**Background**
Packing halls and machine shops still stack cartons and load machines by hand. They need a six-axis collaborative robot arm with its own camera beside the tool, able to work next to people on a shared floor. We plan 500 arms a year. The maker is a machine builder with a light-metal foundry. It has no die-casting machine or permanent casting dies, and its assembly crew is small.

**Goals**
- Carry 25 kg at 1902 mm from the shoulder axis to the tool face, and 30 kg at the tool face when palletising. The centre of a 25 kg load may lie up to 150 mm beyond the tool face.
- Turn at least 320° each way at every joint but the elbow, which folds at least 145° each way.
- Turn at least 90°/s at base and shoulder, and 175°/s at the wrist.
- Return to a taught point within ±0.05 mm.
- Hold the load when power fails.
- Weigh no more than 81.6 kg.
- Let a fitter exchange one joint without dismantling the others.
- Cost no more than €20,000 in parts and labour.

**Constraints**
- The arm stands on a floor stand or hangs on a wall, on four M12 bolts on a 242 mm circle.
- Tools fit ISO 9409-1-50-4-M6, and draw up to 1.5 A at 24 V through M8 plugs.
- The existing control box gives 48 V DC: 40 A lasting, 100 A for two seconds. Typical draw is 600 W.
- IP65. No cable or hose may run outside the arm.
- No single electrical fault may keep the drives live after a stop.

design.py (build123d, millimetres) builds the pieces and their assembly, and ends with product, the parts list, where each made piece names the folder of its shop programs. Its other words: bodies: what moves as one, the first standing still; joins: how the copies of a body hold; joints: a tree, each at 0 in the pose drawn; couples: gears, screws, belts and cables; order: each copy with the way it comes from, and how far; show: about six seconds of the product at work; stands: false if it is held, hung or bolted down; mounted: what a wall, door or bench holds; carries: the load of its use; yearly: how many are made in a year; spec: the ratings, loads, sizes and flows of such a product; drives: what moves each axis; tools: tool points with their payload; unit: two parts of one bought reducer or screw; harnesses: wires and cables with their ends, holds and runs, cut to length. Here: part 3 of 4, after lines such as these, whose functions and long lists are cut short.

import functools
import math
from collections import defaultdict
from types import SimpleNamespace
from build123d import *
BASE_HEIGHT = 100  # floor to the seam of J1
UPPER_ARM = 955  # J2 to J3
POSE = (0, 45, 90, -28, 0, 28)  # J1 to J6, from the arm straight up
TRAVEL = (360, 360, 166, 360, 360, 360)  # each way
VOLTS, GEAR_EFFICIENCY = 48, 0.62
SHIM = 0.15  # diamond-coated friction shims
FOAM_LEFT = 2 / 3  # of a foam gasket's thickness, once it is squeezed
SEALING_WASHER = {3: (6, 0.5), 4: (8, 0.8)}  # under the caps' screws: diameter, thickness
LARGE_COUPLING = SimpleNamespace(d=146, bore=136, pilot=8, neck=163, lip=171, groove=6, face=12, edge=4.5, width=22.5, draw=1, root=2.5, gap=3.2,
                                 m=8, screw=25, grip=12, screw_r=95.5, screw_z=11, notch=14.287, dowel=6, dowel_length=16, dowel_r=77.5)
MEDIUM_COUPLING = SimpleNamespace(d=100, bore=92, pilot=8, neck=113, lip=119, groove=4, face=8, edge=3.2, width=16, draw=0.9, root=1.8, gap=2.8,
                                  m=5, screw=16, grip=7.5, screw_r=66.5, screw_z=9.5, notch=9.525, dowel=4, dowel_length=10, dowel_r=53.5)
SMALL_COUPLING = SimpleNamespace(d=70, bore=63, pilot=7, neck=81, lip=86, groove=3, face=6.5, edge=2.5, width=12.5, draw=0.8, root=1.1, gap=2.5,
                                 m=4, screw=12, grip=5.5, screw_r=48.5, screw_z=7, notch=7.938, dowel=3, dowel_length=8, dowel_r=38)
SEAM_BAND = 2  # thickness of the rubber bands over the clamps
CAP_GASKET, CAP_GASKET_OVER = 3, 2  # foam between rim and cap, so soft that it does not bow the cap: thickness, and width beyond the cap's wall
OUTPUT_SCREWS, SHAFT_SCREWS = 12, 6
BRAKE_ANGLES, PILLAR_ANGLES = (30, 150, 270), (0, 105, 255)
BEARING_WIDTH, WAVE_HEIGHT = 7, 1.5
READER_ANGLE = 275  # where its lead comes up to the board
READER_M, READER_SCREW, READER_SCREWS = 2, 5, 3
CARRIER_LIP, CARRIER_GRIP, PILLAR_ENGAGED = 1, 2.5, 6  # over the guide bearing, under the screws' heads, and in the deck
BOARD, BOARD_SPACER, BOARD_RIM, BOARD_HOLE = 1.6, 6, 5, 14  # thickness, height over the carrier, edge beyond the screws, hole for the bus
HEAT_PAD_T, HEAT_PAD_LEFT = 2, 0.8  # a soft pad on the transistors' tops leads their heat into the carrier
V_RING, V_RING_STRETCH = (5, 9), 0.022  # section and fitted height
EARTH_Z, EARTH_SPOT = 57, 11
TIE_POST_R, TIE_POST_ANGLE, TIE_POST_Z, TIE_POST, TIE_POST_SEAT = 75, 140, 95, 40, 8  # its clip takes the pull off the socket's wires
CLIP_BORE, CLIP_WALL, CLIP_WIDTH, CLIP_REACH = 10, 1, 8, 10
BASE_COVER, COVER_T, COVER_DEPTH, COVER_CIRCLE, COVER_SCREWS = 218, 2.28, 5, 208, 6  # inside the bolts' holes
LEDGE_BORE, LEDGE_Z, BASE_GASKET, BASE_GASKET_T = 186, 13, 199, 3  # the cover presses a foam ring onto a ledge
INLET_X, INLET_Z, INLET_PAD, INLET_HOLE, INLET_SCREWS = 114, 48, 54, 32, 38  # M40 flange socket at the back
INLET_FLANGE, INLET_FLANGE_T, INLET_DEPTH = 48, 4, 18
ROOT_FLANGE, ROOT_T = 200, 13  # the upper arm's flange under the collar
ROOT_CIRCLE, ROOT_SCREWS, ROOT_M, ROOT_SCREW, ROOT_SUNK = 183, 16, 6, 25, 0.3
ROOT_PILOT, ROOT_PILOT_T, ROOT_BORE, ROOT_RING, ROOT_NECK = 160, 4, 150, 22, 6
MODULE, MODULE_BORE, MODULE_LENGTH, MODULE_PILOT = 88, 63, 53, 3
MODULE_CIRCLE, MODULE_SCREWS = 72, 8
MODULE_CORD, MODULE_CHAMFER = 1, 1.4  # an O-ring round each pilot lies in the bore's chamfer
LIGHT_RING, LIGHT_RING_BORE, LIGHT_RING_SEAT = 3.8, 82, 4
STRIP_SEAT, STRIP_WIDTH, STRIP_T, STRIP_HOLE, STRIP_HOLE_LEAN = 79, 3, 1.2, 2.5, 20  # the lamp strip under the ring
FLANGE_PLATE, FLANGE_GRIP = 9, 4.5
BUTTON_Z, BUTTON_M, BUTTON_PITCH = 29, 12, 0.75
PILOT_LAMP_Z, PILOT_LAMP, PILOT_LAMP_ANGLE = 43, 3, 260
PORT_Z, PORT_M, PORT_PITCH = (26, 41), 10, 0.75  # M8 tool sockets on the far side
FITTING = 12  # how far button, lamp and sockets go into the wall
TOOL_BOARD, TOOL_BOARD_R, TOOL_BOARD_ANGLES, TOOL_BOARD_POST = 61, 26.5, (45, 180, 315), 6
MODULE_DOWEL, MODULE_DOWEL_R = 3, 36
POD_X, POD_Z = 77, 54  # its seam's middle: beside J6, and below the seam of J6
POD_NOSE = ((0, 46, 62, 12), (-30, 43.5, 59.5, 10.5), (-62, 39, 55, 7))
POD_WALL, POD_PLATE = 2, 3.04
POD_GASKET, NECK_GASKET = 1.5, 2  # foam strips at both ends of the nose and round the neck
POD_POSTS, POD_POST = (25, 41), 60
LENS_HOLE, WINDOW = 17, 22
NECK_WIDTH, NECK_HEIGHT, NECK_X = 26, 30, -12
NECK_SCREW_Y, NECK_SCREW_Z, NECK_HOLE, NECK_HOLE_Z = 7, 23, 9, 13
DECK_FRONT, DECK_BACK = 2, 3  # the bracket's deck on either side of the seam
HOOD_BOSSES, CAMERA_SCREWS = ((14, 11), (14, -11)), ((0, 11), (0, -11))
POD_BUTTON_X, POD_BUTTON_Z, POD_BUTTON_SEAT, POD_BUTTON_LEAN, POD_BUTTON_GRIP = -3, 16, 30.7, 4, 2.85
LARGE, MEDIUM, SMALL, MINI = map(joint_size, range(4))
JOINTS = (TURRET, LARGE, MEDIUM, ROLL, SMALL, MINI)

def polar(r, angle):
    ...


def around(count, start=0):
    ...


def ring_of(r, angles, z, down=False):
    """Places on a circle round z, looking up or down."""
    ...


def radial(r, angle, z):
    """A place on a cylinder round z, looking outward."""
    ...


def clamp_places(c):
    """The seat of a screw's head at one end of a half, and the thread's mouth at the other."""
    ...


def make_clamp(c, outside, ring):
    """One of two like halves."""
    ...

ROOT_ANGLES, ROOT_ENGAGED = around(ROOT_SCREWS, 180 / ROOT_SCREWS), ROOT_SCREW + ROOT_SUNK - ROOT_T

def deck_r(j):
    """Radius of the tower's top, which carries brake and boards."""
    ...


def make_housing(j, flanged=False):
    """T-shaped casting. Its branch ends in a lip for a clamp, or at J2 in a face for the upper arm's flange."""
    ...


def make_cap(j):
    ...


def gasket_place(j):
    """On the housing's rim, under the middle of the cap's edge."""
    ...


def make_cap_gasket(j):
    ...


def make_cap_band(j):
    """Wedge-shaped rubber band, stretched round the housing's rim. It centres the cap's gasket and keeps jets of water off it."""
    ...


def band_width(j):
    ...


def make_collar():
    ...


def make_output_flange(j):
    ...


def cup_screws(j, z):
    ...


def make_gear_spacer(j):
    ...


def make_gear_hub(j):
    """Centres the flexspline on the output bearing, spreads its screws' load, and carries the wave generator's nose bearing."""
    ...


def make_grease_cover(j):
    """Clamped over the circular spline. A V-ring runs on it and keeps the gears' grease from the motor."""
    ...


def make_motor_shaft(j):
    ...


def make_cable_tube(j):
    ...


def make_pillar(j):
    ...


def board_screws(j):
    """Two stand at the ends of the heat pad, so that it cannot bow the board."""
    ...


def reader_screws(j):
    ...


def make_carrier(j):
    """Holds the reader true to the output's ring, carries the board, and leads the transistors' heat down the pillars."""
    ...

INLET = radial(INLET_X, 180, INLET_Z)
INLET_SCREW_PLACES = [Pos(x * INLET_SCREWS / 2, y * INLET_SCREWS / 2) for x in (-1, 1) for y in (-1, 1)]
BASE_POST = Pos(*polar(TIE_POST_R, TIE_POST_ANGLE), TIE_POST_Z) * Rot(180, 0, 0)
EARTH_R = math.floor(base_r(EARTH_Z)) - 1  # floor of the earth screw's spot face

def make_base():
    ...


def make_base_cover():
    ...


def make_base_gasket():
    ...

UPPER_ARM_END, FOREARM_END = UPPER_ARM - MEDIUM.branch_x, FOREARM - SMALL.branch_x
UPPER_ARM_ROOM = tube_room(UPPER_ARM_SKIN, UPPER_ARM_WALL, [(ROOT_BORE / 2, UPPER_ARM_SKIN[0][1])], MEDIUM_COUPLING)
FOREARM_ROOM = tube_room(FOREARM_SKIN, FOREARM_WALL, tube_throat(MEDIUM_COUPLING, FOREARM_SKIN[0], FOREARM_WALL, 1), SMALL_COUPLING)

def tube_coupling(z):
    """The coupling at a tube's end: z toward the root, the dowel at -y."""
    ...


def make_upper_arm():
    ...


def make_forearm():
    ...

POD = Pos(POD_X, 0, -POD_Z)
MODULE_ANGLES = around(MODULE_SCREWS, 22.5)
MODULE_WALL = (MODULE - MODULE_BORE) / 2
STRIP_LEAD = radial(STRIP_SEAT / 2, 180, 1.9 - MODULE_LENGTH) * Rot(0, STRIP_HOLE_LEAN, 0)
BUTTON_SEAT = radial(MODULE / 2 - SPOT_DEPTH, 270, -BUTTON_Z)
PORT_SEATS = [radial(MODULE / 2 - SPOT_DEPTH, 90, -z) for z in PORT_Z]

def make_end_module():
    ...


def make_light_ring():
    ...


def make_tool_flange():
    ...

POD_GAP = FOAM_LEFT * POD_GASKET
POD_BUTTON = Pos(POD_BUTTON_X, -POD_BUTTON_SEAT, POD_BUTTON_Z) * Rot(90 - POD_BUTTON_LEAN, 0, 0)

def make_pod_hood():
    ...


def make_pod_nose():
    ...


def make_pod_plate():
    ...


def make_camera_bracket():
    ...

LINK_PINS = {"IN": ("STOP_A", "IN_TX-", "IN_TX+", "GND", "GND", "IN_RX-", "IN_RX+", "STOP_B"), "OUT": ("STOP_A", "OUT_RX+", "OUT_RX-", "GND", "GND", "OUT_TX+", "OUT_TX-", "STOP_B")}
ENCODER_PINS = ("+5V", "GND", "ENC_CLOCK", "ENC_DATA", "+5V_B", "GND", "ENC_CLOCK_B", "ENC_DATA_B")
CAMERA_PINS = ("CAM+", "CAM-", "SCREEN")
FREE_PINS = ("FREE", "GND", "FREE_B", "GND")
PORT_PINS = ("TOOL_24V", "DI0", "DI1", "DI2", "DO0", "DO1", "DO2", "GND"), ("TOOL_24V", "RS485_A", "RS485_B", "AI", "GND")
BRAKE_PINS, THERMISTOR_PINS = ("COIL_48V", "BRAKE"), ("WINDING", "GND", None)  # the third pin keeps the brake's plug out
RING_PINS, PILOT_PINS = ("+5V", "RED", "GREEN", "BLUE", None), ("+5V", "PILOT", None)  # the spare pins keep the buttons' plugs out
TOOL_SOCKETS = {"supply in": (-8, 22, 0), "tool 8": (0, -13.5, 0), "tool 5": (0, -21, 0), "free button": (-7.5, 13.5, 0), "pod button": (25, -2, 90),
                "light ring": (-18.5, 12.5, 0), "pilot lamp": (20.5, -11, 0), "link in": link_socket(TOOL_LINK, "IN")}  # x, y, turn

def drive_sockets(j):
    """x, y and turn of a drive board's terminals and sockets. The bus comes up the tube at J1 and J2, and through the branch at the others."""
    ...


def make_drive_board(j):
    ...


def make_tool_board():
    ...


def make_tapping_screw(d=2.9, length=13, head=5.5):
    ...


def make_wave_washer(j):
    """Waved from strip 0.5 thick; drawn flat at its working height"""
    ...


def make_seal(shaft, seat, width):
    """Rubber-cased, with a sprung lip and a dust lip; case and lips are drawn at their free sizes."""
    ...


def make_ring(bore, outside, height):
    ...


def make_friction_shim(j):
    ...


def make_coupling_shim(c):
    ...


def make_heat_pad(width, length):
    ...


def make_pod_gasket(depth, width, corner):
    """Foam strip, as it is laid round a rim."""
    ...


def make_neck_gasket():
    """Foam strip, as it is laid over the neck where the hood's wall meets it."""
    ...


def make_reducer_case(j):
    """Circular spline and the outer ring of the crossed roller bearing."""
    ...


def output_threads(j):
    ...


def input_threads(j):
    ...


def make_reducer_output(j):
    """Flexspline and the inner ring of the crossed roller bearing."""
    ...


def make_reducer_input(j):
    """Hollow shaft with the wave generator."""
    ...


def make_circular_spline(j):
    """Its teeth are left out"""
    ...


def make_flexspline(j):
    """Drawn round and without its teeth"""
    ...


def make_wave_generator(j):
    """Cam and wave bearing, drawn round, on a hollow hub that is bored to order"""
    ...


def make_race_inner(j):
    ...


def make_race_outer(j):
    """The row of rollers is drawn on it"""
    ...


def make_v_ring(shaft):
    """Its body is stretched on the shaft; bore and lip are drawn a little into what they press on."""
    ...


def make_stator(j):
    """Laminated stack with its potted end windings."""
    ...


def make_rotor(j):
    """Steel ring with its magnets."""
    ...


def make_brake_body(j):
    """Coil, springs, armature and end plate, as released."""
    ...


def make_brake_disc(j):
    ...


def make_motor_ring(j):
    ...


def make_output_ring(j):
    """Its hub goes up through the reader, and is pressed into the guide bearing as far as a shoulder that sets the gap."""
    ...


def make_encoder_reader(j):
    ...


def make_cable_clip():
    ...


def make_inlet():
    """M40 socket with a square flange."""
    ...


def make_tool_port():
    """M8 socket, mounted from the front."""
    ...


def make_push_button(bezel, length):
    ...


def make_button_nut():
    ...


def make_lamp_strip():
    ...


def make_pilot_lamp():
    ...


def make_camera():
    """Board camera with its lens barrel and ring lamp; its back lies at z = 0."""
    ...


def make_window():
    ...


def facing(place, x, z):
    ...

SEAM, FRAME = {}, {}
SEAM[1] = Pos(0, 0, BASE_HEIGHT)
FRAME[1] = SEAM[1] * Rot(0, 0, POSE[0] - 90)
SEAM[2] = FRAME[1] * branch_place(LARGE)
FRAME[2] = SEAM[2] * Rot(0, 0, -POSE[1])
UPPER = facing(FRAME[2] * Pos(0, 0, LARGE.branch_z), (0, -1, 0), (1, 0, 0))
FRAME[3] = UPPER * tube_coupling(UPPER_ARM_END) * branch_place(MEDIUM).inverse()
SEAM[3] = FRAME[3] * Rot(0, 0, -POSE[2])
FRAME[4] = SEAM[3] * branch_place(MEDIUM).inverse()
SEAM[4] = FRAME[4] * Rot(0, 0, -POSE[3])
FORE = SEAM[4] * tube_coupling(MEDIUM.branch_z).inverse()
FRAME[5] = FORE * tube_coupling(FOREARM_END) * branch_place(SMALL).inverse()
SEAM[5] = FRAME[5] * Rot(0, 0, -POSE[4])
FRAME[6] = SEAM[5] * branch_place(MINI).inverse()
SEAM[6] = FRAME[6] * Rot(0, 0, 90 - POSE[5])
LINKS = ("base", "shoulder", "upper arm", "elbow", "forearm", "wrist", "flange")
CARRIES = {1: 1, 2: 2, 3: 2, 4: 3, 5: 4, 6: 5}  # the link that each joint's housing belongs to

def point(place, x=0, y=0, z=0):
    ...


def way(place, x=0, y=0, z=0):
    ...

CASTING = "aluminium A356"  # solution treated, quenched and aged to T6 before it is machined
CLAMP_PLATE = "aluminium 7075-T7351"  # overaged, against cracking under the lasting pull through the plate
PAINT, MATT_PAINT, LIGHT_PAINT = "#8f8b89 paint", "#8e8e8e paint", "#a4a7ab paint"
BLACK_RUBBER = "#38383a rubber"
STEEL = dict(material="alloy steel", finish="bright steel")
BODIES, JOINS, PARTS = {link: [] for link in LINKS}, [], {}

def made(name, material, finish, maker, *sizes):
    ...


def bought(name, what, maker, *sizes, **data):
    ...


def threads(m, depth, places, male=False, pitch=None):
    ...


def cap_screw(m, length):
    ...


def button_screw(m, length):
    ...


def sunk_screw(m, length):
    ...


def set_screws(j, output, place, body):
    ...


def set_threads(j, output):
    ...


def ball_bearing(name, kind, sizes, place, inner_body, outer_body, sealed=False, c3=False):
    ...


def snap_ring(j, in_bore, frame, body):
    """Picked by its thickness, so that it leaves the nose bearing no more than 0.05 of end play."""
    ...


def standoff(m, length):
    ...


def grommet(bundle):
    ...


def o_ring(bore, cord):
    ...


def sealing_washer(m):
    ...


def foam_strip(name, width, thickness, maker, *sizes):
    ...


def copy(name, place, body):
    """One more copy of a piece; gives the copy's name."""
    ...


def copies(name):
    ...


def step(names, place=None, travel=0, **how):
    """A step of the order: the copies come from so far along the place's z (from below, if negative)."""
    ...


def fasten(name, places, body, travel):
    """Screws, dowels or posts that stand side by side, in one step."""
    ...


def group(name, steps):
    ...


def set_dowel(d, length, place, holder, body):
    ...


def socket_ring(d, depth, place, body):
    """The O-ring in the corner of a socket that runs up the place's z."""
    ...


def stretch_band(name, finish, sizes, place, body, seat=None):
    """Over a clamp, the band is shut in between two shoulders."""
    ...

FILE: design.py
def encoder_and_carrier(n, drive):
    """Carrier, guide bearing, reader and output ring go on and come off as one. The bearing centres them on the tube before the pillars' screws are tightened."""
    j, frame, p = JOINTS[n - 1], FRAME[n], PARTS[n]
    encoder = f"dual absolute magnetic ring encoder on set screw hubs, bores {j.shaft_end} and {j.tube_end}, 19 bit, with two separate channels that each read both rings, 5 V"
    magnet, plain = dict(material="steel ring with a magnetised face", finish="blackened steel"), ("aluminium 6061-T6", "aluminium")
    motor_ring = copy(bought(f"{j.name} motor encoder ring", encoder, make_motor_ring, j, **magnet, threads=set_threads(j, False)), frame * Rot(0, 0, 90), p.fast)
    output_ring = copy(bought(f"{j.name} output encoder ring", encoder, make_output_ring, j, **magnet, threads=set_threads(j, True)), frame * Rot(0, 0, -90), p.driven)
    p.reader = copy(bought(f"{j.name} encoder reader", encoder, make_encoder_reader, j, material="FR4", finish="#1d4f91 plastic", grams=round(j.reader / 6)), frame, p.fixed)
    guide = ball_bearing(f"{drive.name} guide bearing", j.guide_type, j.guide, frame * Pos(0, 0, j.guide_z), p.driven, p.fixed)
    carrier = copy(made(f"{drive.name} carrier", *plain, make_carrier, drive), frame * Pos(0, 0, j.carrier_z), p.fixed)
    pillars = fasten(made(f"{drive.name} pillar", *plain, make_pillar, drive), [frame * place for place in ring_of(j.pillar_r, PILLAR_ANGLES, j.deck_z)], p.fixed, j.cap_z)
    p.pillar = pillars["put"][0]
    pad = bought(f"{drive.name} heat pad", "self-adhesive soft thermal gap pad {} x {} x {}, 6 W/mK, insulating".format(*j.heat_pad, HEAT_PAD_T), make_heat_pad, *j.heat_pad, material="silicone", finish="#7fa6c9 rubber")
    pad = copy(pad, frame * Pos(j.bridge_x, 0, j.pad_z), p.fixed)
    JOINS.extend([[guide[0], output_ring, "press"], [pad, carrier, "glue"]])
    return [step(motor_ring, frame, j.cap_z), *set_screws(j, False, frame * Rot(0, 0, 90), p.fast), pillars,
            group(f"J{n} encoder", [step(carrier), step(guide, frame, -20), step(p.reader, frame, -20),
                                    fasten(cap_screw(READER_M, READER_SCREW), [frame * Pos(x, y, j.reader_z) * Rot(180, 0, 0) for x, y in reader_screws(j)], p.fixed, 20), step(output_ring, frame, -30)]),
            step(f"@J{n} encoder", frame, j.cap_z),
            fasten(cap_screw(j.pillar_m, round(j.pillar + CARRIER_GRIP + PILLAR_ENGAGED)), [frame * place for place in ring_of(j.pillar_r, PILLAR_ANGLES, j.carrier_z + CARRIER_GRIP)], p.fixed, j.cap_z),
            *set_screws(j, True, frame * Rot(0, 0, -90), p.driven), step(pad, frame, j.cap_z)]


def closed_unit(n):
    j, frame, p = JOINTS[n - 1], FRAME[n], PARTS[n]
    gear = f"strain wave reducer, hollow unit {j.gear} with crossed roller bearing, high torque, {j.ratio} to 1, {j.rated} N m, bore {j.gear_bore}"
    reducer = f"{j.unit} reducer"
    case = copy(bought(f"{reducer} case", gear, make_reducer_case, j, material="alloy steel", finish="grey steel", grams=j.gear_grams[0]), frame, p.fixed)
    p.output = copy(bought(f"{reducer} output", gear, make_reducer_output, j, **STEEL, grams=j.gear_grams[1], threads=threads(j.output_m, 2 * j.output_m, output_threads(j))), SEAM[n], p.driven)
    p.input = copy(bought(f"{reducer} input", gear, make_reducer_input, j, **STEEL, grams=j.gear_grams[2], threads=threads(j.input_m, j.input_z - j.seat_z - j.gear_back - 0.4, input_threads(j))), frame, p.fast)
    return [step([case, p.output, p.input])]


def gear_set(n):
    """Stacked on the output bearing. The housing's long screws go through its outer ring, the spacer, the circular spline and the cover."""
    j, frame, seam, p = LARGE if n == 1 else JOINTS[n - 1], FRAME[n], SEAM[n], PARTS[n]
    g, far = j.cup, j.input_z
    race = f"crossed roller bearing with mounting holes, made to order, {g.bore} x {j.flange} x {g.race_width}, rollers {g.roller} on {g.race}, preloaded, sealed"
    tapped = threads(g.m, g.web, cup_screws(j, j.cup_z)) + threads(j.output_m, g.web - 2, output_threads(j))
    inner = copy(bought(f"{j.name} output bearing inner ring", race, make_race_inner, j, material="bearing steel", finish="ground steel", threads=tapped), seam, p.driven)
    outer = copy(bought(f"{j.name} output bearing outer ring", race, make_race_outer, j, material="bearing steel", finish="ground steel"), frame, p.fixed)
    gear = f"strain wave reducer, cup-type component set {j.gear}, high torque, {j.ratio} to 1, {j.rated} N m, wave generator bored {j.gear_bore}"
    spline = copy(bought(f"{j.name} circular spline", gear, make_circular_spline, j, material="ductile iron", finish="grey steel", grams=j.gear_grams[0]), frame, p.fixed)
    p.output = copy(bought(f"{j.name} flexspline", gear, make_flexspline, j, **STEEL, grams=j.gear_grams[1]), seam, p.driven)
    p.input = copy(bought(f"{j.name} wave generator", gear, make_wave_generator, j, **STEEL, grams=j.gear_grams[2], threads=threads(j.input_m, 2 * j.input_m, input_threads(j))), frame, p.fast)
    nose = ball_bearing(f"{j.name} nose bearing", g.nose_type, g.nose, frame * Pos(0, 0, j.nose_z), p.driven, p.fast, sealed=True)
    v_ring = copy(bought(f"V-ring {j.input_end}", f"V-ring seal, form A, for a shaft of {j.input_end}, NBR", make_v_ring, j.input_end, material="rubber NBR", finish="black rubber"), frame * Pos(0, 0, j.cover_z - V_RING[1]), p.fast)
    hub = copy(made(f"{j.name} gear hub", "alloy steel 42CrMo4", "blackened steel", make_gear_hub, j), seam, p.driven)
    spacer = copy(made(f"{j.name} gear spacer", "aluminium 6061-T6", "aluminium", make_gear_spacer, j), frame * Pos(0, 0, j.output_z + g.race_width), p.fixed)
    cover = copy(made(f"{j.name} grease cover", "aluminium 5052-H32", "anodised aluminium", make_grease_cover, j), frame * Pos(0, 0, j.cover_z), p.fixed)
    JOINS.extend([[nose[1], p.input, "press"], [v_ring, p.input, "press"]])
    return [step([inner, outer]), step(p.output, frame, far), step(hub, frame, far),
            fasten(cap_screw(g.m, g.screw), [seam * place for place in cup_screws(j, j.cup_z + g.boss_t + g.plate)], p.driven, far),
            step(spacer, frame, far), step(spline, frame, far),
            group(f"J{n} wave generator", [step(p.input), step(nose, frame, -20), snap_ring(j, True, frame, p.fast), step(v_ring, frame, 30)]),
            step(f"@J{n} wave generator", frame, far), snap_ring(j, False, seam, p.driven), step(cover, frame, far)]

def joint_module(n):
    """Joint n, built aside and run in before it goes onto the arm."""
    j, frame, seam = JOINTS[n - 1], FRAME[n], SEAM[n]
    fixed, driven, fast = LINKS[CARRIES[n]], LINKS[2 * n - 1 - CARRIES[n]], f"J{n} rotor"
    p = PARTS[n] = SimpleNamespace(fixed=fixed, driven=driven, fast=fast)
    gearing = gear_set(n) if j.cup else closed_unit(n)
    motor = f"frameless torque motor {j.stator} x {j.stack}, bore {j.rotor_bore}, {j.motor_torque} N m, wound for {j.motor_rpm} rpm at {VOLTS} V, with thermistor"
    p.stator = copy(bought(f"{j.unit} stator", motor, make_stator, j, material="laminated silicon steel, potted copper", finish="copper", grams=j.motor_grams[0]), frame, fixed)
    p.rotor = copy(bought(f"{j.unit} rotor", motor, make_rotor, j, material="steel ring with neodymium magnets", finish="nickel", grams=j.motor_grams[1]), frame, fast)
    brake = f"spring-applied hollow-shaft brake {j.brake_torque} N m, 48 V, 12 W to hold, bore {j.hub} with flats, {j.brake} x {j.brake_t}"
    p.brake = copy(bought(f"{j.name} brake", brake, make_brake_body, j, material="steel", finish="blackened steel", grams=j.brake_grams[0]), frame, fixed)
    p.disc = copy(bought(f"{j.name} brake disc", brake, make_brake_disc, j, **STEEL, grams=j.brake_grams[1]), frame, fast)
    p.inner, p.outer = ball_bearing(f"{j.name} bearing", j.bearing, (j.journal, j.bearing_seat, BEARING_WIDTH), frame * Pos(0, 0, j.bearing_z), fast, fixed, c3=True)
    wave = bought(f"{j.name} wave washer", f"wave spring washer for bearing {j.bearing}, 3 high when free", make_wave_washer, j, material="spring steel", finish="bright steel", grams=2, flexible=True)
    p.wave = copy(wave, frame * Pos(0, 0, j.bearing_z + BEARING_WIDTH), fixed)
    seal = "radial shaft seal {} x {} x {} with dust lip, NBR, greased".format(*j.seal)
    p.seal = copy(bought(f"{j.name} seal", seal, make_seal, *j.seal, material="rubber NBR", finish="black rubber"), frame * Pos(0, 0, j.seal_z), fixed)

    p.housing = copy(made(f"{j.unit} housing", CASTING, PAINT, make_housing, j, n == 2), frame, fixed)
    output = j.name if j.cup else j.unit  # J1 and J2 have the same flange and shim
    p.flange = copy(made(f"{output} output flange", "aluminium 6061-T6", "polished aluminium", make_output_flange, j), seam, driven)
    p.shaft = copy(made(f"{j.name} motor shaft", "alloy steel 42CrMo4", "blackened steel", make_motor_shaft, j), frame, fast)
    p.tube = copy(made(f"{j.name} cable tube", "aluminium 6061-T6", "aluminium", make_cable_tube, j), seam, driven)
    drive = SMALL if j is MINI else j  # J5 and J6 have the same board
    p.board = copy(made(f"{drive.name} drive board", "FR4", "green", make_drive_board, drive), frame * Pos(0, 0, j.board_z), fixed)
    p.grommet = copy(grommet(j.bundle), frame * Pos(0, 0, j.board_z), fixed)
    JOINS.extend([[p.stator, p.housing, "glue"], [p.rotor, p.shaft, "glue"], [p.inner, p.shaft, "press"], [p.tube, p.flange, "press"], [p.seal, p.housing, "press"]])

    def on(place, r, angles, z, down=False):
        return [place * Rot(0, 0, a) * Pos(r, 0, z) * Rot(180 * down, 0, 0) for a in angles]

    far = j.cap_z
    shim = [fasten(bought(f"{output} friction shim", f"diamond-coated friction shim {j.shim} thick, for output size {j.gear}", make_friction_shim, j, material="steel", finish="nickel"), [seam], driven, far)] if j.shim else []
    return group(f"J{n}", [
        step(p.housing), step(p.stator, frame, -far), step(p.wave, frame, -far),
        group(f"J{n} gear set", [
            *gearing, step(p.shaft, frame, 20),
            fasten(cap_screw(j.input_m, j.input_screw), on(frame, j.input_circle / 2, around(SHAFT_SCREWS), j.shaft_face), fast, far),
            step(p.rotor, frame, far), step([p.inner, p.outer], frame, far)]),
        step(f"@J{n} gear set", frame, -far),
        fasten(cap_screw(j.flange_m, j.flange_screw), on(frame, j.flange_circle / 2, around(j.flange_screws), j.seat_z - j.flange_t, True), fixed, far),
        step(p.seal, frame, -30),
        group(f"J{n} output", [step(p.flange), step(p.tube, seam, 40), *shim]),
        step(f"@J{n} output", frame, -far),
        fasten(cap_screw(j.output_m, j.output_screw), on(seam, j.output_circle / 2, around(OUTPUT_SCREWS, 15), j.output_z - j.output_grip, True), driven, 60),
        step([p.brake, p.disc], frame, far),
        fasten(cap_screw(j.brake_m, j.brake_screw), on(frame, j.brake_circle / 2, BRAKE_ANGLES, j.brake_top), fixed, far),
        *encoder_and_carrier(n, drive),
        fasten(standoff(3, BOARD_SPACER), [frame * Pos(x, y, j.carrier_top) for x, y in board_screws(j)], fixed, far), step(p.board, frame, far),
        fasten(cap_screw(3, 6), [frame * Pos(x, y, j.board_z + BOARD) for x, y in board_screws(j)], fixed, far),
        step(p.grommet, frame, 60),
        fasten(standoff(j.post_m, j.post), on(frame, j.post_r, j.notch_angles, j.deck_z), fixed, far)])


def close_joint(n):
    j, frame, p = JOINTS[n - 1], FRAME[n], PARTS[n]
    p.band = copy(made(f"{j.name} cap band", "rubber NBR", BLACK_RUBBER, make_cap_band, j), frame, p.fixed)
    p.cap = copy(made(f"{j.name} cap", "PC-ABS", "#2e2e30 plastic", make_cap, j), frame, p.fixed)
    gasket = copy(made(f"{j.name} cap gasket", "foam", "black rubber", make_cap_gasket, j), frame * gasket_place(j) * Pos(0, 0, (FOAM_LEFT - 1) * CAP_GASKET / 2), p.fixed)
    JOINS.append([p.band, p.housing, "press"])  # it holds by its own stretch
    seats = [frame * place for place in ring_of(j.post_r, j.notch_angles, j.notch_z)]
    return [step(p.band, frame, 120), step(gasket, frame, 100), step(p.cap, frame, 100), fasten(sealing_washer(j.post_m), seats, p.fixed, 30),
            fasten(cap_screw(j.post_m, 2 * j.post_m + 2), [seat * Pos(0, 0, SEALING_WASHER[j.post_m][1]) for seat in seats], p.fixed, 30)]


def couple(name, sizes, place, flat, sloping, comes, body, flat_comes=True, on_tube=False):
    """Dowel and shim onto the flat lip, O-ring into the socket, the next link on, then the clamp's halves and their two screws."""
    c = sizes[0]
    face = place * Pos(0, 0, c.face)
    pin = set_dowel(c.dowel, c.dowel_length, face * Pos(c.dowel_r, 0, 0), flat, body)
    ring = socket_ring(c.d, c.pilot, face * Rot(180 * on_tube, 0, 0), body)
    shim = fasten(bought(f"Coupling shim {c.d}", f"diamond-coated friction shim {SHIM} thick, bore {c.d}", make_coupling_shim, c, material="steel", finish="nickel"), [place], body, 20)
    on_flat, on_sloping = ([pin, shim, ring], []) if on_tube else ([pin, shim], [ring])
    comes["steps"] += on_flat if flat_comes else on_sloping
    sides = [place * Rot(0, 0, a) for a in (0, 180)]
    halves = [copy(made(f"{name} clamp", CLAMP_PLATE, "polished aluminium", make_clamp, *sizes), side, body) for side in sides]
    JOINS.extend([half, lip, "clamp"] for half in halves for lip in (flat, sloping))
    return [*(on_sloping if flat_comes else on_flat), comes, step("@" + comes["group"], place, -60 if flat_comes else 60),
            *(step(half, side * Rot(-90, 0, 0), c.lip / 2 + 20) for half, side in zip(halves, sides)),
            *(fasten(cap_screw(c.m, c.screw), [side * clamp_places(c)[0]], body, c.lip / 2) for side in sides)]


def camera_pod():
    """The pod, built onto the end module."""
    pod, p = SEAM[6] * POD, PARTS["tool"]
    side, front, button = facing(pod, (0, 1, 0), (1, 0, 0)), pod * Rot(180, 0, 0), pod * POD_BUTTON
    shell, plate_z = "#cfd2d6 plastic", POD_NOSE[-1][0] - POD_PLATE
    p.bracket = copy(made("Camera bracket", "aluminium 6061-T6", LIGHT_PAINT, make_camera_bracket), pod, "flange")
    camera = bought("Camera", "colour camera module, 5 megapixels, autofocus, with ring lamp, 100BASE-T1 with power over the same pair, case isolated, 24 V 3 W", make_camera, material="aluminium", finish="black plastic", grams=70, threads=threads(3, 6, [Pos(*xy) for xy in CAMERA_SCREWS]))
    p.camera = copy(camera, pod * Pos(0, 0, -DECK_FRONT), "flange")
    switch = "sealed push button M12, flat head 20, 24 V, with nut"
    p.pod_button = copy(bought("Pod button", switch, make_push_button, 20, 9, material="PA66", finish="black plastic", grams=4, threads=threads(BUTTON_M, 9, [Location()], True, BUTTON_PITCH)), button, "flange")
    nut = copy(bought("Pod button nut", switch, make_button_nut, material="brass", finish="nickel", grams=1, threads=threads(BUTTON_M, 2, [Location()], False, BUTTON_PITCH)), button * Pos(0, 0, -POD_BUTTON_GRIP), "flange")
    hood = copy(made("Pod hood", "PC-ABS", shell, make_pod_hood), pod, "flange")
    nose = copy(made("Pod nose", "PC-ABS", shell, make_pod_nose), pod, "flange")
    plate = copy(made("Pod plate", "aluminium 5052-H32", "#cfd2d6 paint", make_pod_plate), pod * Pos(0, 0, plate_z), "flange")
    window = copy(bought("Window", f"coated glass window {WINDOW} x 1.1", make_window, material="glass", finish="clear"), pod * Pos(0, 0, POD_NOSE[-1][0]), "flange")
    seam_gasket = copy(foam_strip("Pod seam gasket", POD_WALL, POD_GASKET, make_pod_gasket, *POD_NOSE[0][1:]), pod * Pos(0, 0, POD_GASKET / 2 - POD_GAP), "flange")
    front_gasket = copy(foam_strip("Pod front gasket", POD_WALL, POD_GASKET, make_pod_gasket, *POD_NOSE[-1][1:]), pod * Pos(0, 0, POD_NOSE[-1][0] + POD_GAP - POD_GASKET / 2), "flange")
    neck_gasket = copy(foam_strip("Pod neck gasket", 2 * POD_WALL, NECK_GASKET, make_neck_gasket), pod, "flange")
    sleeve = bought("Neck sleeve", "silicone tube 9.5 x 6.5, 12 long", make_ring, 6.5, NECK_HOLE + 0.5, 12, material="silicone", finish="white rubber")
    sleeve = copy(sleeve, side * Pos(0, NECK_HOLE_Z, MODULE / 2 - POD_X - 6), "flange")  # seals the leads' way from module to neck
    JOINS.extend([[window, plate, "glue"], [seam_gasket, nose, "glue"], [front_gasket, nose, "glue"], [neck_gasket, p.bracket, "glue"], [sleeve, p.module, "press"]])
    corners = [(x * POD_POSTS[0] / 2, y * POD_POSTS[1] / 2) for x in (-1, 1) for y in (-1, 1)]
    return [step(sleeve, side, 15), step(p.bracket, side, 30), step(neck_gasket, pod, 40),
            fasten(cap_screw(4, 30), [side * Pos(y, NECK_SCREW_Z, NECK_X) for y in (-NECK_SCREW_Y, NECK_SCREW_Y)], "flange", 60),
            step(p.camera, pod, -70),
            fasten(cap_screw(3, 10), [pod * Pos(x, y, DECK_BACK) for x, y in CAMERA_SCREWS], "flange", 50),
            group("hood", [step(hood), step(p.pod_button, button, 20), step(nut, path=[way(button, z=-12), way(pod, z=-40)])]), step("@hood", pod, 60),
            fasten(bought("Tapping screw", "TAPPING 2.9x13", make_tapping_screw), [front * Pos(x, y, DECK_FRONT) for x, y in HOOD_BOSSES], "flange", 80),
            fasten(standoff(3, POD_POST), [front * Pos(x, y, DECK_FRONT) for x, y in corners], "flange", 80),
            group("nose", [step(nose), step(seam_gasket, pod, 10), step(front_gasket, pod, -10)]), step("@nose", pod, -80),
            group("pod front", [step(plate), step(window, pod, 10)]), step("@pod front", pod, -20),
            fasten(button_screw(3, 8), [front * Pos(x, y, -plate_z) for x, y in corners], "flange", 20)]


def end_module():
    seam, joint = SEAM[6], PARTS[6]
    out, r = seam * Rot(180, 0, 0), MODULE / 2
    p = PARTS["tool"] = SimpleNamespace()
    p.module = copy(made("End module", "aluminium 6061-T6", "#b4b7bb paint", make_end_module), seam, "flange")
    p.flange = copy(made("Tool flange", "aluminium 7075-T6", "anodised aluminium", make_tool_flange), seam, "flange")
    ring = copy(made("Light ring", "acrylic", "#8f97d0 plastic", make_light_ring), seam * Pos(0, 0, LIGHT_RING_SEAT - LIGHT_RING - MODULE_LENGTH), "flange")
    p.board = copy(made("Tool board", "FR4", "green", make_tool_board), out * Pos(0, 0, MODULE_PILOT + TOOL_BOARD_POST), "flange")
    p.grommet = copy(grommet(MINI.bundle), out * Pos(0, 0, MODULE_PILOT + TOOL_BOARD_POST), "flange")
    button = bought("Free button", "sealed push button M12, flat head 15, two separate contacts, 24 V", make_push_button, 15, FITTING, material="stainless steel", finish="chrome", grams=8, threads=threads(BUTTON_M, FITTING, [Location()], True, BUTTON_PITCH))
    fittings = [fasten(button, [seam * BUTTON_SEAT], "flange", 25)]
    for pins, seat in zip((8, 5), PORT_SEATS):
        port = bought(f"Tool socket {pins} pin", f"sealed circular connector M8, {pins} pins, panel, front mount, 30 V, 1.5 A, with leads", make_tool_port, material="brass, nickel plated", finish="nickel", grams=7, threads=threads(PORT_M, FITTING, [Location()], True, PORT_PITCH))
        fittings.append(fasten(port, [seam * seat], "flange", 25))
    fittings.append(fasten(bought("Pilot lamp", "panel LED 3 mm, green, 5 V 5 mA, with its resistor and leads", make_pilot_lamp, material="PC", finish="clear"), [seam * radial(r, PILOT_LAMP_ANGLE, -PILOT_LAMP_Z)], "flange", 25))
    p.button, p.port8, p.port5, p.lamp = (f["put"][0] for f in fittings)
    strip = bought("Lamp strip", f"self-adhesive flexible RGB LED strip {STRIP_WIDTH} x {STRIP_T}, 5 V 1 W, with leads", make_lamp_strip, material="silicone", finish="white plastic")
    p.strip = copy(strip, seam * Pos(0, 0, 0.3 - MODULE_LENGTH), "flange")
    JOINS.extend([part, p.module, "glue"] for part in (p.lamp, p.strip, ring))  # in clear silicone, which also pots the strip's leads in their hole
    back_ring, front_ring = (fasten(o_ring(MODULE_BORE, MODULE_CORD), [out * Pos(0, 0, z)], "flange", 30) for z in (MODULE_CORD / 2, MODULE_LENGTH - MODULE_CORD / 2))
    board_places = lambda z: [out * place for place in ring_of(TOOL_BOARD_R, TOOL_BOARD_ANGLES, MODULE_PILOT + z)]
    return [fasten(standoff(3, TOOL_BOARD_POST), board_places(0), "flange", 20), step(p.board, out, 20),
            fasten(cap_screw(3, 6), board_places(TOOL_BOARD_POST + BOARD), "flange", 20), step(p.grommet, out, 20),
            set_dowel(MODULE_DOWEL, 8, out * Pos(-MODULE_DOWEL_R, 0, 0), joint.flange, "flange"), back_ring,
            group("end module", [step(p.module), *fittings, step(p.strip, out, 10), set_dowel(MODULE_DOWEL, 8, out * Pos(MODULE_DOWEL_R, 0, MODULE_LENGTH), p.module, "flange"), *camera_pod()]),
            step("@end module", out, 60), step(ring, out, 90), front_ring, step(p.flange, out, 90),
            fasten(cap_screw(4, 65), [out * place for place in ring_of(MODULE_CIRCLE / 2, MODULE_ANGLES, MODULE_LENGTH + FLANGE_GRIP)], "flange", 140)]


def build_arm():
    """Every copy, from the base outward, in the order in which it is fitted.

    Screws and posts go into metal with medium thread locker, which also seals the through holes.
    """
    floor = Location()
    base = copy(made("Base", CASTING, LIGHT_PAINT, make_base), floor, "base")
    inlet = copy(bought("Base socket", "M40 hybrid flange socket, 6 power contacts 30 A and 11 for signals, IP67 with its flange seal, shell earthed", make_inlet, material="zinc, nickel plated", finish="nickel", grams=180), INLET, "base")
    clip = copy(bought("Cable clip", f"P-clip for a bundle of {CLIP_BORE}, for M3", make_cable_clip, material="PA66", finish="black plastic"), BASE_POST * Pos(0, 0, TIE_POST), "base")
    PARTS["base"] = SimpleNamespace(socket=inlet, clip=clip)
    modules = {n: joint_module(n) for n in range(1, 7)}
    upper = copy(made("Upper arm", CASTING, MATT_PAINT, make_upper_arm), UPPER, "upper arm")
    fore = copy(made("Forearm", CASTING, PAINT, make_forearm), FORE, "forearm")
    collar = copy(made("Collar", "rubber NBR", BLACK_RUBBER, make_collar), UPPER, "upper arm")
    JOINS.append([collar, upper, "press"])  # it holds by its own stretch
    large, elbow, wrist = LARGE_COUPLING, UPPER * tube_coupling(UPPER_ARM_END), FORE * tube_coupling(FOREARM_END)
    shoulder_clamp, elbow_clamp, wrist_clamp = ((j.name, (j.socket, j.neck, j.ring)) for j in (LARGE, MEDIUM, SMALL))
    order = [step(base), step(inlet, INLET, 30), fasten(cap_screw(4, 10), [INLET * p * Pos(0, 0, INLET_FLANGE_T) for p in INLET_SCREW_PLACES], "base", 30),
             fasten(button_screw(5, 8), [radial(EARTH_R, 0, EARTH_Z)], "base", 20),
             fasten(standoff(3, TIE_POST), [BASE_POST], "base", BASE_HEIGHT), step(clip, BASE_POST, BASE_HEIGHT),
             fasten(cap_screw(3, 8), [BASE_POST * Pos(0, 0, TIE_POST + 2 * CLIP_WALL)], "base", BASE_HEIGHT),
             *couple(*shoulder_clamp, SEAM[1], base, PARTS[1].flange, modules[1], "base", flat_comes=False),
             *couple(*shoulder_clamp, SEAM[2], PARTS[1].housing, PARTS[2].flange, modules[2], "shoulder", flat_comes=False),
             set_dowel(large.dowel, large.dowel_length, UPPER * Pos(0, -ROOT_CIRCLE / 2, LARGE.branch_x), PARTS[2].housing, "upper arm"),
             socket_ring(ROOT_PILOT, ROOT_PILOT_T, UPPER * tube_coupling(LARGE.branch_x), "upper arm"), step(upper, UPPER, 40),
             fasten(sunk_screw(ROOT_M, ROOT_SCREW), [UPPER * p for p in ring_of(ROOT_CIRCLE / 2, ROOT_ANGLES, LARGE.branch_x + ROOT_T - ROOT_SUNK)], "upper arm", 60),
             step(collar, UPPER, UPPER_ARM),
             *couple("Upper arm", (MEDIUM_COUPLING, MEDIUM.branch, MEDIUM.ring), elbow, PARTS[3].housing, upper, modules[3], "upper arm", on_tube=True),
             *couple(*elbow_clamp, SEAM[3], PARTS[4].housing, PARTS[3].flange, modules[4], "elbow"),
             *couple(*elbow_clamp, SEAM[4], fore, PARTS[4].flange, group("forearm", [step(fore)]), "forearm"),
             *couple("Forearm", (SMALL_COUPLING, SMALL.branch, SMALL.ring), wrist, PARTS[5].housing, fore, modules[5], "forearm", on_tube=True),
             *couple(*wrist_clamp, SEAM[5], PARTS[6].housing, PARTS[5].flange, modules[6], "wrist"),
             *end_module()]
    for n, j in enumerate(JOINTS, 1):
        p = PARTS[n]
        finish = "#8f8b89 rubber" if j.heavy else BLACK_RUBBER
        order.append(stretch_band(f"{j.name} seam band", finish, (j.neck, SEAM_BAND, band_width(j)), SEAM[n] * Pos(0, 0, j.ring), p.driven, None if j.socket else p.flange))
        order += close_joint(n)
    for name, j, place, body in (("Upper arm band", MEDIUM, elbow, "upper arm"), ("Forearm band", SMALL, wrist, "forearm")):
        order.append(stretch_band(name, BLACK_RUBBER, (j.branch, SEAM_BAND, j.coupling.width - j.ring), place * Pos(0, 0, j.ring), body))
    cover = copy(made("Base cover", "aluminium 5052-H32", "aluminium", make_base_cover), Pos(0, 0, COVER_DEPTH - COVER_T), "base")
    gasket = copy(made("Base gasket", "foam", "black rubber", make_base_gasket), Pos(0, 0, COVER_DEPTH - (1 - FOAM_LEFT) * BASE_GASKET_T / 2), "base")
    return order + [step(gasket, floor, -20), step(cover, floor, -20), fasten(button_screw(4, 8), ring_of(COVER_CIRCLE / 2, around(COVER_SCREWS), COVER_DEPTH - COVER_T, down=True), "base", 20)]


ORDER = build_arm()


# ================================================================ wiring
# Rails: 48 V, 40 A (100 A for 2 seconds) from the control box through the base socket, and on from board to board. Lifting the payload at full
#   reach and speed, which lasts under 2 seconds, J2 draws 51 A, J3 25 A and the wrist 15 A. The box has the braking resistor.
#   Slow fuses, each within the rating of the wires and plugs behind it: 40 A in the box for six AWG16 a side as far as J3, 20 A on the
#   boards of J3 and J4 for four AWG18, 6.3 A on those of J5 and J6 for two AWG22. Each drive board makes 12 V for its gate drivers, and 5 V and
#   3.3 V for each of its two channels; the tool board makes 24 V at 1.5 A for the tool's sockets, behind an electronic fuse.
# Each motor hangs on its own board's three half bridges (terminals J3) and its thermistor on J6, each brake on two fused low-side switches
#   in series, with a diode (J5), and both channels of the encoder on J4.
# The stop button is at the control box. The drives first slow the arm (stop category 1), and then two channels in the bus cut them:
#   A the gate drivers' supply and B their enable. The brakes fall in when the 48 V is cut.
# EtherCAT runs from transformer to transformer on two 100 ohm pairs. They are screened as far as J5; beyond it no jacket bears the twist,
#   and each pair has a ground wire instead.
# The camera's pictures and its 24 V go by a third such pair (100BASE-T1) that touches no board, with an inline pair of plugs at each joint.
# The bus is fine-stranded wire in a loose braid, and takes each joint's twist along its axis: 1490 degrees a metre at J1 and J2, where AWG16
#   bears 1710, and 2250 at J6. A section is threaded with its leading contacts crimped and bare; they are clicked into their housings
#   afterward, and pushed out again to change it. The split grommets go in last.
BUS_AMPS = (40, 40, 40, 20, 20, 6.3, 6.3)  # into J1 to J6 and the tool board
BUS_WIRES = ((6, 16), (6, 16), (6, 16), (4, 18), (4, 18), (2, 22), (2, 22))  # a side: how many, and their gauge
FREE_LENGTHS = {  # from hold to hold, and then the signals' and the camera pair's two tails each
    "Bus 1": (60, 390, 50, 60, 65, 60, 55), "Bus 2": (40, 425, 50, 85, 65, 110, 55), "Bus 3": (40, 210, 330, 220, 220, 42, 85, 75, 110, 100), "Bus 4": (41, 260, 43, 50, 75, 50, 100),
    "Bus 5": (41, 415, 190, 190, 145, 28, 50, 58, 50, 82), "Bus 6": (55, 242, 29, 39, 58, 27, 82), "Bus 7": (55, 160, 55, 39, 36, 27, 28),
    **{f"{unit} {n}": (length,) for unit, lengths in (("Motor", (85, 85, 65, 65, 65, 60)), ("Brake", (60, 60, 45, 45, 45, 45)), ("Encoder", (70, 70, 65, 65, 35, 35)), ("Thermistor", (85, 85, 65, 65, 60, 60))) for n, length in enumerate(lengths, 1)},
    "Tool socket 8": (24,), "Tool socket 5": (32,), "Free button": (28,), "Camera": (95,), "Pod button": (90,), "Light ring": (52,), "Pilot lamp": (70,)}
CONDUITS = {3: (14, 19), 5: (12, 16.5)}  # bore and outside; they stay in the upper arm and the forearm, and the wires are drawn through
PHASE_COLOURS = {"U": "red", "V": "white", "W": "black"}
PAIR_COLOURS = ("yellow", "orange", "white", "blue", "green", "grey", "brown", "violet")


def socket(n, ref, **more):
    return {"board": PARTS[n].board, "ref": ref, **more}


def lead(unit, place, **more):
    """A unit's own wires, which leave along the place's z."""
    return {"on": unit, "by": "lead", "at": point(place), "out": way(place, z=1), "row": way(place, y=1), **more}


def deck(n):
    """The underside of joint n's board, or of the tool board."""
    return FRAME[n] * Pos(0, 0, JOINTS[n - 1].board_z) if n in FRAME else TOOL_DECK


def in_grommet(n):
    return {"by": PARTS[n].grommet, "at": point(deck(n), z=BOARD / 2), "along": way(deck(n), z=1)}


def on_pillar(n):
    j, pillar = JOINTS[n - 1], PARTS[n].pillar
    bundle = JOINTS[max(n - 2, 0)].bundle
    return {"tie": pillar, "at": point(FRAME[n], j.pillar_r + (j.pillar_d + bundle) / 2 + 0.3, 0, j.carrier_z - (8 if n < 5 else 4)), "along": way(FRAME[n], z=1), **({"after": pillar} if n > 3 else {})}


def in_tube(tube, place, room, k, d):
    """A bead of glue that holds a conduit of diameter d to a tube's wall."""
    r, z = room[1][k]
    return {"by": "glue", "on": tube, "at": point(place, 0, d / 2 + 0.5 - r, z), "along": way(place, z=1), "after": tube}


def from_hub(n, place, height):
    """The crown of a loop from the grommet to a place on the board."""
    return [point(deck(n), place[0] / 2, place[1] / 2, BOARD + height)]


def camera_joint(n):
    """Where the camera pair's two plugs meet, between the signals' sockets: y away from the grommet."""
    x, y, turn = JOINTS[n - 1].link if n in FRAME else (15, 4, 180)
    return deck(n) * Pos(x, y, BOARD + 6) * Rot(0, 0, turn) * Pos(0, 2)


def camera_plug(n, outward, other):
    return {"on": PARTS[n].board, "by": f"PicoBlade {len(CAMERA_PINS)}", "at": point(camera_joint(n)), "out": way(camera_joint(n), y=1 if outward else -1), "row": way(camera_joint(n), x=1), "mates": other}


def hub_loops(n):
    """From the grommet to the supply's plug, the signals' and the camera pair's."""
    j, side = JOINTS[n - 1], "in" if n < 3 else "out"
    (x, y, mouth), link = (drive_sockets(j)[f"{what} {side}"] for what in ("supply", "link"))
    dx, dy = polar(25 if j.heavy else 18, mouth)
    return from_hub(n, (x + dx, y + dy), j.bundle + 8), from_hub(n, link, 22 if j.heavy else 16), [point(camera_joint(n), 0, -10, 3)]


def edge_loops(n):
    """From the same three plugs, over the board's edge and down to the pillar."""
    j = JOINTS[n - 1]
    r, aside = j.board_r + BOARD_RIM, math.copysign(2.5 * j.poles_in + 3, j.link[1])
    over = [point(deck(n), 0.7 * r, aside, 14), point(deck(n), r + 2, 0.7 * aside, 2)]
    return [point(deck(n), r + (14 if n in (1, 2) else 5.5), 0, -3)], over, [point(camera_joint(n), math.copysign(8, j.link[1]), 10, 5), *over]


def through_branch(n):
    """From the pillar, over the reducer's seat, to the branch's mouth."""
    j = JOINTS[n - 1]
    r, ring_top = max(j.board_r + BOARD_RIM, deck_r(j)), j.seat_z + j.seat_ring
    return [point(FRAME[n], r + 6, 0, j.deck_z), point(FRAME[n], r + 12, 0, max(j.branch_z + 12, ring_top + 20)), point(FRAME[n], j.branch_x, 0, max(j.branch_z, ring_top + 15))]


def down_tube(n):
    j = JOINTS[n - 1]
    return [point(FRAME[n], z=z) for z in (j.deck_z, j.tube_z)]


def data_pair(a, b, cores, screened, amps=0.02):
    """The wires and the cables of one pair and its ground: that is its screen, or without a jacket a third wire twisted in with it."""
    if not screened:
        return [[net, f"{a}.{first}", f"{b}.{second}", f"AWG30 PTFE flex {colour} twisted", amps] for net, first, second, colour in cores], []
    cores = [[net, str(first), str(second), colour.replace("black", "screen"), amps] for net, first, second, colour in cores]
    return [], [{"kind": "2x0.035 screened twisted pair, 100 ohm, PFA, torsion cable", "d": 1.3, "from": a, "to": b, "cores": cores}]


def camera_pair(a, b, screened):
    return data_pair(a, b, [(net, pin, pin, colour) for pin, (net, colour) in enumerate(zip(CAMERA_PINS, ("green", "grey", "black")), 1)], screened, 0.13)


def bus_signals(n):
    """The wires and the cables from c to d, where send and receive cross over, and from e to f."""
    out, into = (lambda net, pins=pins: pins.index(net) + 1 for pins in (LINK_PINS["OUT"], LINK_PINS["IN"]))
    stops = [[net, f"c.{out(net)}", f"d.{into(net)}", f"AWG28 PTFE flex {colour}", 0.02] for net, colour in (("STOP_A", "pink"), ("STOP_B", "violet"))]
    pairs = [camera_pair("e", "f", n < 6)]
    for k, (first, second) in enumerate((("OUT_RX", "IN_TX"), ("OUT_TX", "IN_RX"))):
        cores = [(f"{first}{sign}>{second}{sign}", out(first + sign), into(second + sign), colour) for sign, colour in zip("+-", PAIR_COLOURS[2 * k:])]
        pairs.append(data_pair("c", "d", cores + [("GND", out("GND") + k, into("GND") + k, "black")], n < 6))
    return stops + [wire for wires, _ in pairs for wire in wires], [cable for _, cables in pairs for cable in cables]

def bus(n):
    """The section that feeds joint n, or for n = 7 the tool board: the supply from a to b, the signals from c to d, the camera's pair from e to f."""
    last, (count, gauge) = n if n < 7 else "tool", BUS_WIRES[n - 1]
    ends = {"b": socket(last, "J1"), "d": socket(last, "J7" if n < 7 else "J8", keyed="a label"), "f": camera_plug(last, 2 < n < 7, f"Bus {n + 1}.e" if n < 7 else "Camera.b")}
    if n == 1:
        back = INLET * Pos(0, 0, -INLET_DEPTH) * Rot(180, 0, 0)
        ends |= {end: {**lead(PARTS["base"].socket, back * Pos(x, 0, 0)), "by": "solder", "pitch": pitch} for end, x, pitch in (("a", 6, 4), ("c", -8, 1.5), ("e", -3, 1.5))}
        clip = {"by": PARTS["base"].clip, "at": point(BASE_POST, 0, CLIP_REACH, TIE_POST + CLIP_BORE / 2 + CLIP_WALL), "along": [1, 0, 0]}
        start, holds, run = ([], [], []), {"h1": clip}, [[[-20, 0, INLET_Z + 12], *down_tube(1)[::-1]]]
    else:
        ends |= {"a": socket(n - 1, "J2"), "c": socket(n - 1, "J8", keyed="a label"), "e": camera_plug(n - 1, n < 4, f"Bus {n - 1}.f")}
        start, holds = (edge_loops(n - 1), {"h1": on_pillar(n - 1)}) if n < 4 else (hub_loops(n - 1), {"h1": in_grommet(n - 1)})
    for leading in "bd" if n < 4 else "ac":
        ends[leading]["fitted_in_place"] = True
    if n == 2:
        run = [through_branch(1) + down_tube(2)[::-1]]
    elif n == 3:
        holds |= {name: in_tube("Upper arm-1", UPPER, UPPER_ARM_ROOM, k, CONDUITS[n][1]) for name, k in (("root", 0), ("waist", 3), ("tip", -2))}
        run = [through_branch(2), [], [], through_branch(3)[::-1]]
    elif n == 5:
        holds |= {name: in_tube("Forearm-1", FORE, FOREARM_ROOM, k, CONDUITS[n][1]) for name, k in (("root", 2), ("waist", 4), ("tip", -1))}
        run = [down_tube(4), [], [], through_branch(5)[::-1]]
    elif n > 1:
        run = [down_tube(n - 1) + (through_branch(n)[::-1] if n < 7 else [])]
    holds["h2"] = on_pillar(n) if 2 < n < 7 else in_grommet(last)
    stop = hub_loops(n) if n < 3 else edge_loops(n) if n < 7 else [from_hub(last, TOOL_SOCKETS["supply in"], 26), from_hub(last, TOOL_SOCKETS["link in"], 15), [point(camera_joint(last), 5, -7, 3)]]
    poles, shared = JOINTS[n - 1].poles_in if n < 7 else count, 2 if n == 1 else 1  # the base socket's solder cups take two wires each
    wires = [[net, f"a.{math.ceil((k + side * count) / shared)}", f"b.{k + side * poles}", f"AWG{gauge} PTFE flex {colour}", round(BUS_AMPS[n - 1] / count, 1)]
             for side, (net, colour) in enumerate((("OUT_48V>+48V" if n > 3 else "+48V", "red"), ("GND", "black"))) for k in range(1, count + 1)]
    signals, cables = bus_signals(n)
    sleeves = [f"conduit {CONDUITS[n][0]}" if hold in ("root", "waist") else "braid" for hold in holds][:-1]
    ways = [*zip(["a", *holds], [start[0], *run, stop[0][::-1]], [*holds, "b"], [None, *sleeves, None])]
    for k, (first, second) in enumerate(("cd", "ef"), 1):
        ways += [(first, start[k], "h1", None), ("h2", stop[k][::-1], second, None)]
    return harness(f"Bus {n}", f"@J{n}" if n < 7 else PARTS[last].grommet, ends, ways, wires + signals, cables, holds)


def harness(name, after, ends, ways, wires, cables=(), holds={}):
    """ways: each stretch's start, the points that it is led by, its end, and its cover."""
    runs = [([start, length, *points, stop], cover) for (start, points, stop, cover), length in zip(ways, FREE_LENGTHS[name])]
    return {"name": name, "after": after, "ends": ends, "holds": holds, "runs": [{"via": via, "cover": cover} if cover else via for via, cover in runs], "wires": wires, "cables": list(cables)}


def unit_lead(name, after, a, b, points, wires):
    return harness(name, after, {"a": a, "b": b}, [("a", points, "b", None)], wires)


def pin_to_pin(nets, gauge, colours, amps):
    signals = PORT_PINS[0][1:-1] + PORT_PINS[1][1:-1]
    return [[net, f"a.{pin}", f"b.{pin}", f"AWG{gauge} PTFE flex {colour}", 0.1 if net in signals else amps] for pin, (net, colour) in enumerate(zip(nets, colours), 1) if net]


def phase_amps(j):
    """R.m.s. current at the joint's rated torque; twice as much flows at its peak."""
    torque_per_amp = math.sqrt(1.5) * VOLTS / (j.motor_rpm * math.pi / 30)
    return j.rated / j.ratio / GEAR_EFFICIENCY / torque_per_amp


def joint_leads(n):
    j, frame, p = JOINTS[n - 1], FRAME[n], PARTS[n]
    edge, (brake_angle, thermistor_angle) = j.board_r + BOARD_RIM + 5, j.lead_angles
    winding = frame * Pos(j.stator_rim + 0.5 - j.stator / 2, 0, j.stack_z + j.stack + j.winding) * Rot(0, -15, 0)
    coil = frame * radial(j.brake / 2, brake_angle, j.deck_z + j.brake_t / 3)
    reader = frame * radial(j.reader / 2 - 0.75, READER_ANGLE, j.reader_z - 1.5)
    phases = pin_to_pin(j.phases, j.phase_gauge, [PHASE_COLOURS[phase] for phase in j.phases], round(phase_amps(j) / j.phases.count("U"), 1))
    bare = {"by": "screw"} if n > 4 else {}  # the wrist's small terminals have wire guards, and take no ferrule of this size
    units = (("Motor", p.stator, winding, "J3", 180, edge + 5 * j.heavy, phases),
             ("Thermistor", p.stator, winding * Pos(0, j.lead_slot / 2 + 3.5, 0), "J6", thermistor_angle + 8, edge, pin_to_pin(THERMISTOR_PINS, 30, PAIR_COLOURS, 0.01)),
             ("Brake", p.brake, coil, "J5", brake_angle, edge, pin_to_pin(BRAKE_PINS, 26, ("red", "blue"), 0.25)),
             ("Encoder", p.reader, reader, "J4", READER_ANGLE, edge, pin_to_pin(ENCODER_PINS, 30, ("red", "black") + PAIR_COLOURS, 0.1)))
    return [unit_lead(f"{name} {n}", p.grommet, lead(unit, place), socket(n, ref, **bare if ref == "J3" else {}), [point(frame, *polar(r, angle), j.carrier_top)], wires) for name, unit, place, ref, angle, r, wires in units]


def tool_leads():
    p, seam, pod, inward = PARTS["tool"], SEAM[6], SEAM[6] * POD, Rot(180, 0, 0)
    neck = [point(pod, x, 0, NECK_HOLE_Z) for x in (NECK_X, MODULE_BORE / 2 - POD_X)]
    wall = lambda seat: seam * seat * Pos(0, 0, -FITTING) * inward
    units = (("Tool socket 8", p.port8, wall(PORT_SEATS[0]), [], PORT_PINS[0], 1.5), ("Tool socket 5", p.port5, wall(PORT_SEATS[1]), [], PORT_PINS[1], 1.5),
             ("Free button", p.button, wall(BUTTON_SEAT), [], FREE_PINS, 0.01),
             ("Pod button", p.pod_button, pod * POD_BUTTON * Pos(0, 0, -9) * inward, neck, ("POINT", "GND"), 0.01),
             ("Light ring", p.strip, seam * STRIP_LEAD * inward, [point(seam * STRIP_LEAD, z=-MODULE_WALL)], RING_PINS, 0.2), ("Pilot lamp", p.lamp, wall(radial(MODULE / 2, PILOT_LAMP_ANGLE, -PILOT_LAMP_Z)), [], PILOT_PINS, 0.01))
    ends = {"a": lead(p.camera, pod * Pos(0, 0, -DECK_FRONT)), "b": camera_plug("tool", True, "Bus 7.f")}
    camera = harness("Camera", "@end module", ends, [("a", neck, "b", None)], *camera_pair("a", "b", False))
    return [camera] + [unit_lead(name, "@end module", lead(unit, place, pitch=0.8), socket("tool", f"J{k}", fitted_in_place=True, keyed="a label"), points, pin_to_pin(nets, 28, PAIR_COLOURS, amps))
            for k, (name, unit, place, points, nets, amps) in enumerate(units, 2)]


TOOL_DECK = SEAM[6] * Rot(180, 0, 0) * Pos(0, 0, MODULE_PILOT + TOOL_BOARD_POST)
HARNESSES = [*map(bus, range(1, 8)), *(h for n in range(1, 7) for h in joint_leads(n)), *tool_leads()]


# ================================================================ motion
def axis(n):
    """J1 turns about +z; J2, J3 and J5 lean the arm forward; J4 and J6 turn about the way to the tool."""
    return way(FRAME[n], z=1 if n == 1 else -1)


AXES = [{"name": f"J{n}", "type": "hinge", "on": LINKS[n - 1], "moves": LINKS[n], "at": point(SEAM[n]), "axis": axis(n), "range": [-TRAVEL[n - 1] - POSE[n - 1], TRAVEL[n - 1] - POSE[n - 1]]} for n in range(1, 7)]
ROTORS = [{"name": f"J{n} rotor", "type": "hinge", "on": PARTS[n].fixed, "moves": f"J{n} rotor", "at": point(FRAME[n], z=JOINTS[n - 1].bearing_z), "axis": axis(n)} for n in range(1, 7)]


def move(seconds, *angles):
    return {"move": {f"J{n}": angle - POSE[n - 1] for n, angle in enumerate(angles, 1)}, "seconds": seconds}


if __name__ == "__main__":
    assembly = Compound(children=[
        *copies("Base"),  # Base
        *copies("Base socket"),  # Base socket
        *copies("Cable clip"),  # Cable clip
        *copies("Shoulder output bearing inner ring"),  # Shoulder output bearing inner ring
        *copies("Shoulder output bearing outer ring"),  # Shoulder output bearing outer ring
        *copies("Shoulder circular spline"),  # Shoulder circular spline
        *copies("Shoulder flexspline"),  # Shoulder flexspline
        *copies("Shoulder wave generator"),  # Shoulder wave generator
        *copies("Shoulder nose bearing inner ring"),  # Shoulder nose bearing inner ring
        *copies("Shoulder nose bearing outer ring"),  # Shoulder nose bearing outer ring
        *copies("V-ring 70"),  # V-ring 70
        *copies("Shoulder gear hub"),  # Shoulder gear hub
        *copies("Shoulder gear spacer"),  # Shoulder gear spacer
        *copies("Shoulder grease cover"),  # Shoulder grease cover
        *copies("Screw M14x25"),  # Screw M14x25
        *copies("Snap ring SB 58"),  # Snap ring SB 58
        *copies("Snap ring SW 45"),  # Snap ring SW 45
        *copies("Turret stator"),  # Turret stator
        *copies("Turret rotor"),  # Turret rotor
        *copies("Shoulder brake"),  # Shoulder brake
        *copies("Shoulder brake disc"),  # Shoulder brake disc
        *copies("Shoulder bearing inner ring"),  # Shoulder bearing inner ring
        *copies("Shoulder bearing outer ring"),  # Shoulder bearing outer ring
        *copies("Shoulder wave washer"),  # Shoulder wave washer
        *copies("Shoulder seal"),  # Shoulder seal
        *copies("Turret housing"),  # Turret housing
        *copies("Shoulder output flange"),  # Shoulder output flange
        *copies("Shoulder motor shaft"),  # Shoulder motor shaft
        *copies("Shoulder cable tube"),  # Shoulder cable tube
        *copies("Shoulder drive board"),  # Shoulder drive board
        *copies("Grommet 10"),  # Grommet 10
        *copies("Shoulder friction shim"),  # Shoulder friction shim
        *copies("Screw M4x60"),  # Screw M4x60
        *copies("Screw M6x100"),  # Screw M6x100
        *copies("Screw M8x20"),  # Screw M8x20
        *copies("Screw M4x35"),  # Screw M4x35
        *copies("Shoulder motor encoder ring"),  # Shoulder motor encoder ring
        *copies("Shoulder output encoder ring"),  # Shoulder output encoder ring
        *copies("Shoulder encoder reader"),  # Shoulder encoder reader
        *copies("Shoulder guide bearing inner ring"),  # Shoulder guide bearing inner ring
        *copies("Shoulder guide bearing outer ring"),  # Shoulder guide bearing outer ring
        *copies("Shoulder carrier"),  # Shoulder carrier
        *copies("Shoulder pillar"),  # Shoulder pillar
        *copies("Shoulder heat pad"),  # Shoulder heat pad
        *copies("Set screw M2.5x4"),  # Set screw M2.5x4
        *copies("Screw M2x5"),  # Screw M2x5
        *copies("Screw M4x45"),  # Screw M4x45
        *copies("Standoff M3x6"),  # Standoff M3x6
        *copies("Screw M3x6"),  # Screw M3x6
        *copies("Standoff M4x80"),  # Standoff M4x80
        *copies("Shoulder stator"),  # Shoulder stator
        *copies("Shoulder rotor"),  # Shoulder rotor
        *copies("Shoulder housing"),  # Shoulder housing
        *copies("Elbow output bearing inner ring"),  # Elbow output bearing inner ring
        *copies("Elbow output bearing outer ring"),  # Elbow output bearing outer ring
        *copies("Elbow circular spline"),  # Elbow circular spline
        *copies("Elbow flexspline"),  # Elbow flexspline
        *copies("Elbow wave generator"),  # Elbow wave generator
        *copies("Elbow nose bearing inner ring"),  # Elbow nose bearing inner ring
        *copies("Elbow nose bearing outer ring"),  # Elbow nose bearing outer ring
        *copies("V-ring 54"),  # V-ring 54
        *copies("Elbow gear hub"),  # Elbow gear hub
        *copies("Elbow gear spacer"),  # Elbow gear spacer
        *copies("Elbow grease cover"),  # Elbow grease cover
        *copies("Screw M10x16"),  # Screw M10x16
        *copies("Snap ring SB 42"),  # Snap ring SB 42
        *copies("Snap ring SW 30"),  # Snap ring SW 30
        *copies("Elbow stator"),  # Elbow stator
        *copies("Elbow rotor"),  # Elbow rotor
        *copies("Elbow brake"),  # Elbow brake
        *copies("Elbow brake disc"),  # Elbow brake disc
        *copies("Elbow bearing inner ring"),  # Elbow bearing inner ring
        *copies("Elbow bearing outer ring"),  # Elbow bearing outer ring
        *copies("Elbow wave washer"),  # Elbow wave washer
        *copies("Elbow seal"),  # Elbow seal
        *copies("Elbow housing"),  # Elbow housing
        *copies("Elbow output flange"),  # Elbow output flange
        *copies("Elbow motor shaft"),  # Elbow motor shaft
        *copies("Elbow cable tube"),  # Elbow cable tube
        *copies("Elbow drive board"),  # Elbow drive board
        *copies("Grommet 7.5"),  # Grommet 7.5
        *copies("Elbow friction shim"),  # Elbow friction shim
        *copies("Screw M4x30"),  # Screw M4x30
        *copies("Screw M6x65"),  # Screw M6x65
        *copies("Screw M5x12"),  # Screw M5x12
        *copies("Screw M3x20"),  # Screw M3x20
        *copies("Elbow motor encoder ring"),  # Elbow motor encoder ring
        *copies("Elbow output encoder ring"),  # Elbow output encoder ring
        *copies("Elbow encoder reader"),  # Elbow encoder reader
        *copies("Elbow guide bearing inner ring"),  # Elbow guide bearing inner ring
        *copies("Elbow guide bearing outer ring"),  # Elbow guide bearing outer ring
        *copies("Elbow carrier"),  # Elbow carrier
        *copies("Elbow pillar"),  # Elbow pillar
        *copies("Elbow heat pad"),  # Elbow heat pad
        *copies("Standoff M3x50"),  # Standoff M3x50
        *copies("Roll reducer case"),  # Roll reducer case
        *copies("Roll reducer output"),  # Roll reducer output
        *copies("Roll reducer input"),  # Roll reducer input
        *copies("Roll stator"),  # Roll stator
        *copies("Roll rotor"),  # Roll rotor
        *copies("Roll housing"),  # Roll housing
        *copies("Roll output flange"),  # Roll output flange
        *copies("Roll friction shim"),  # Roll friction shim
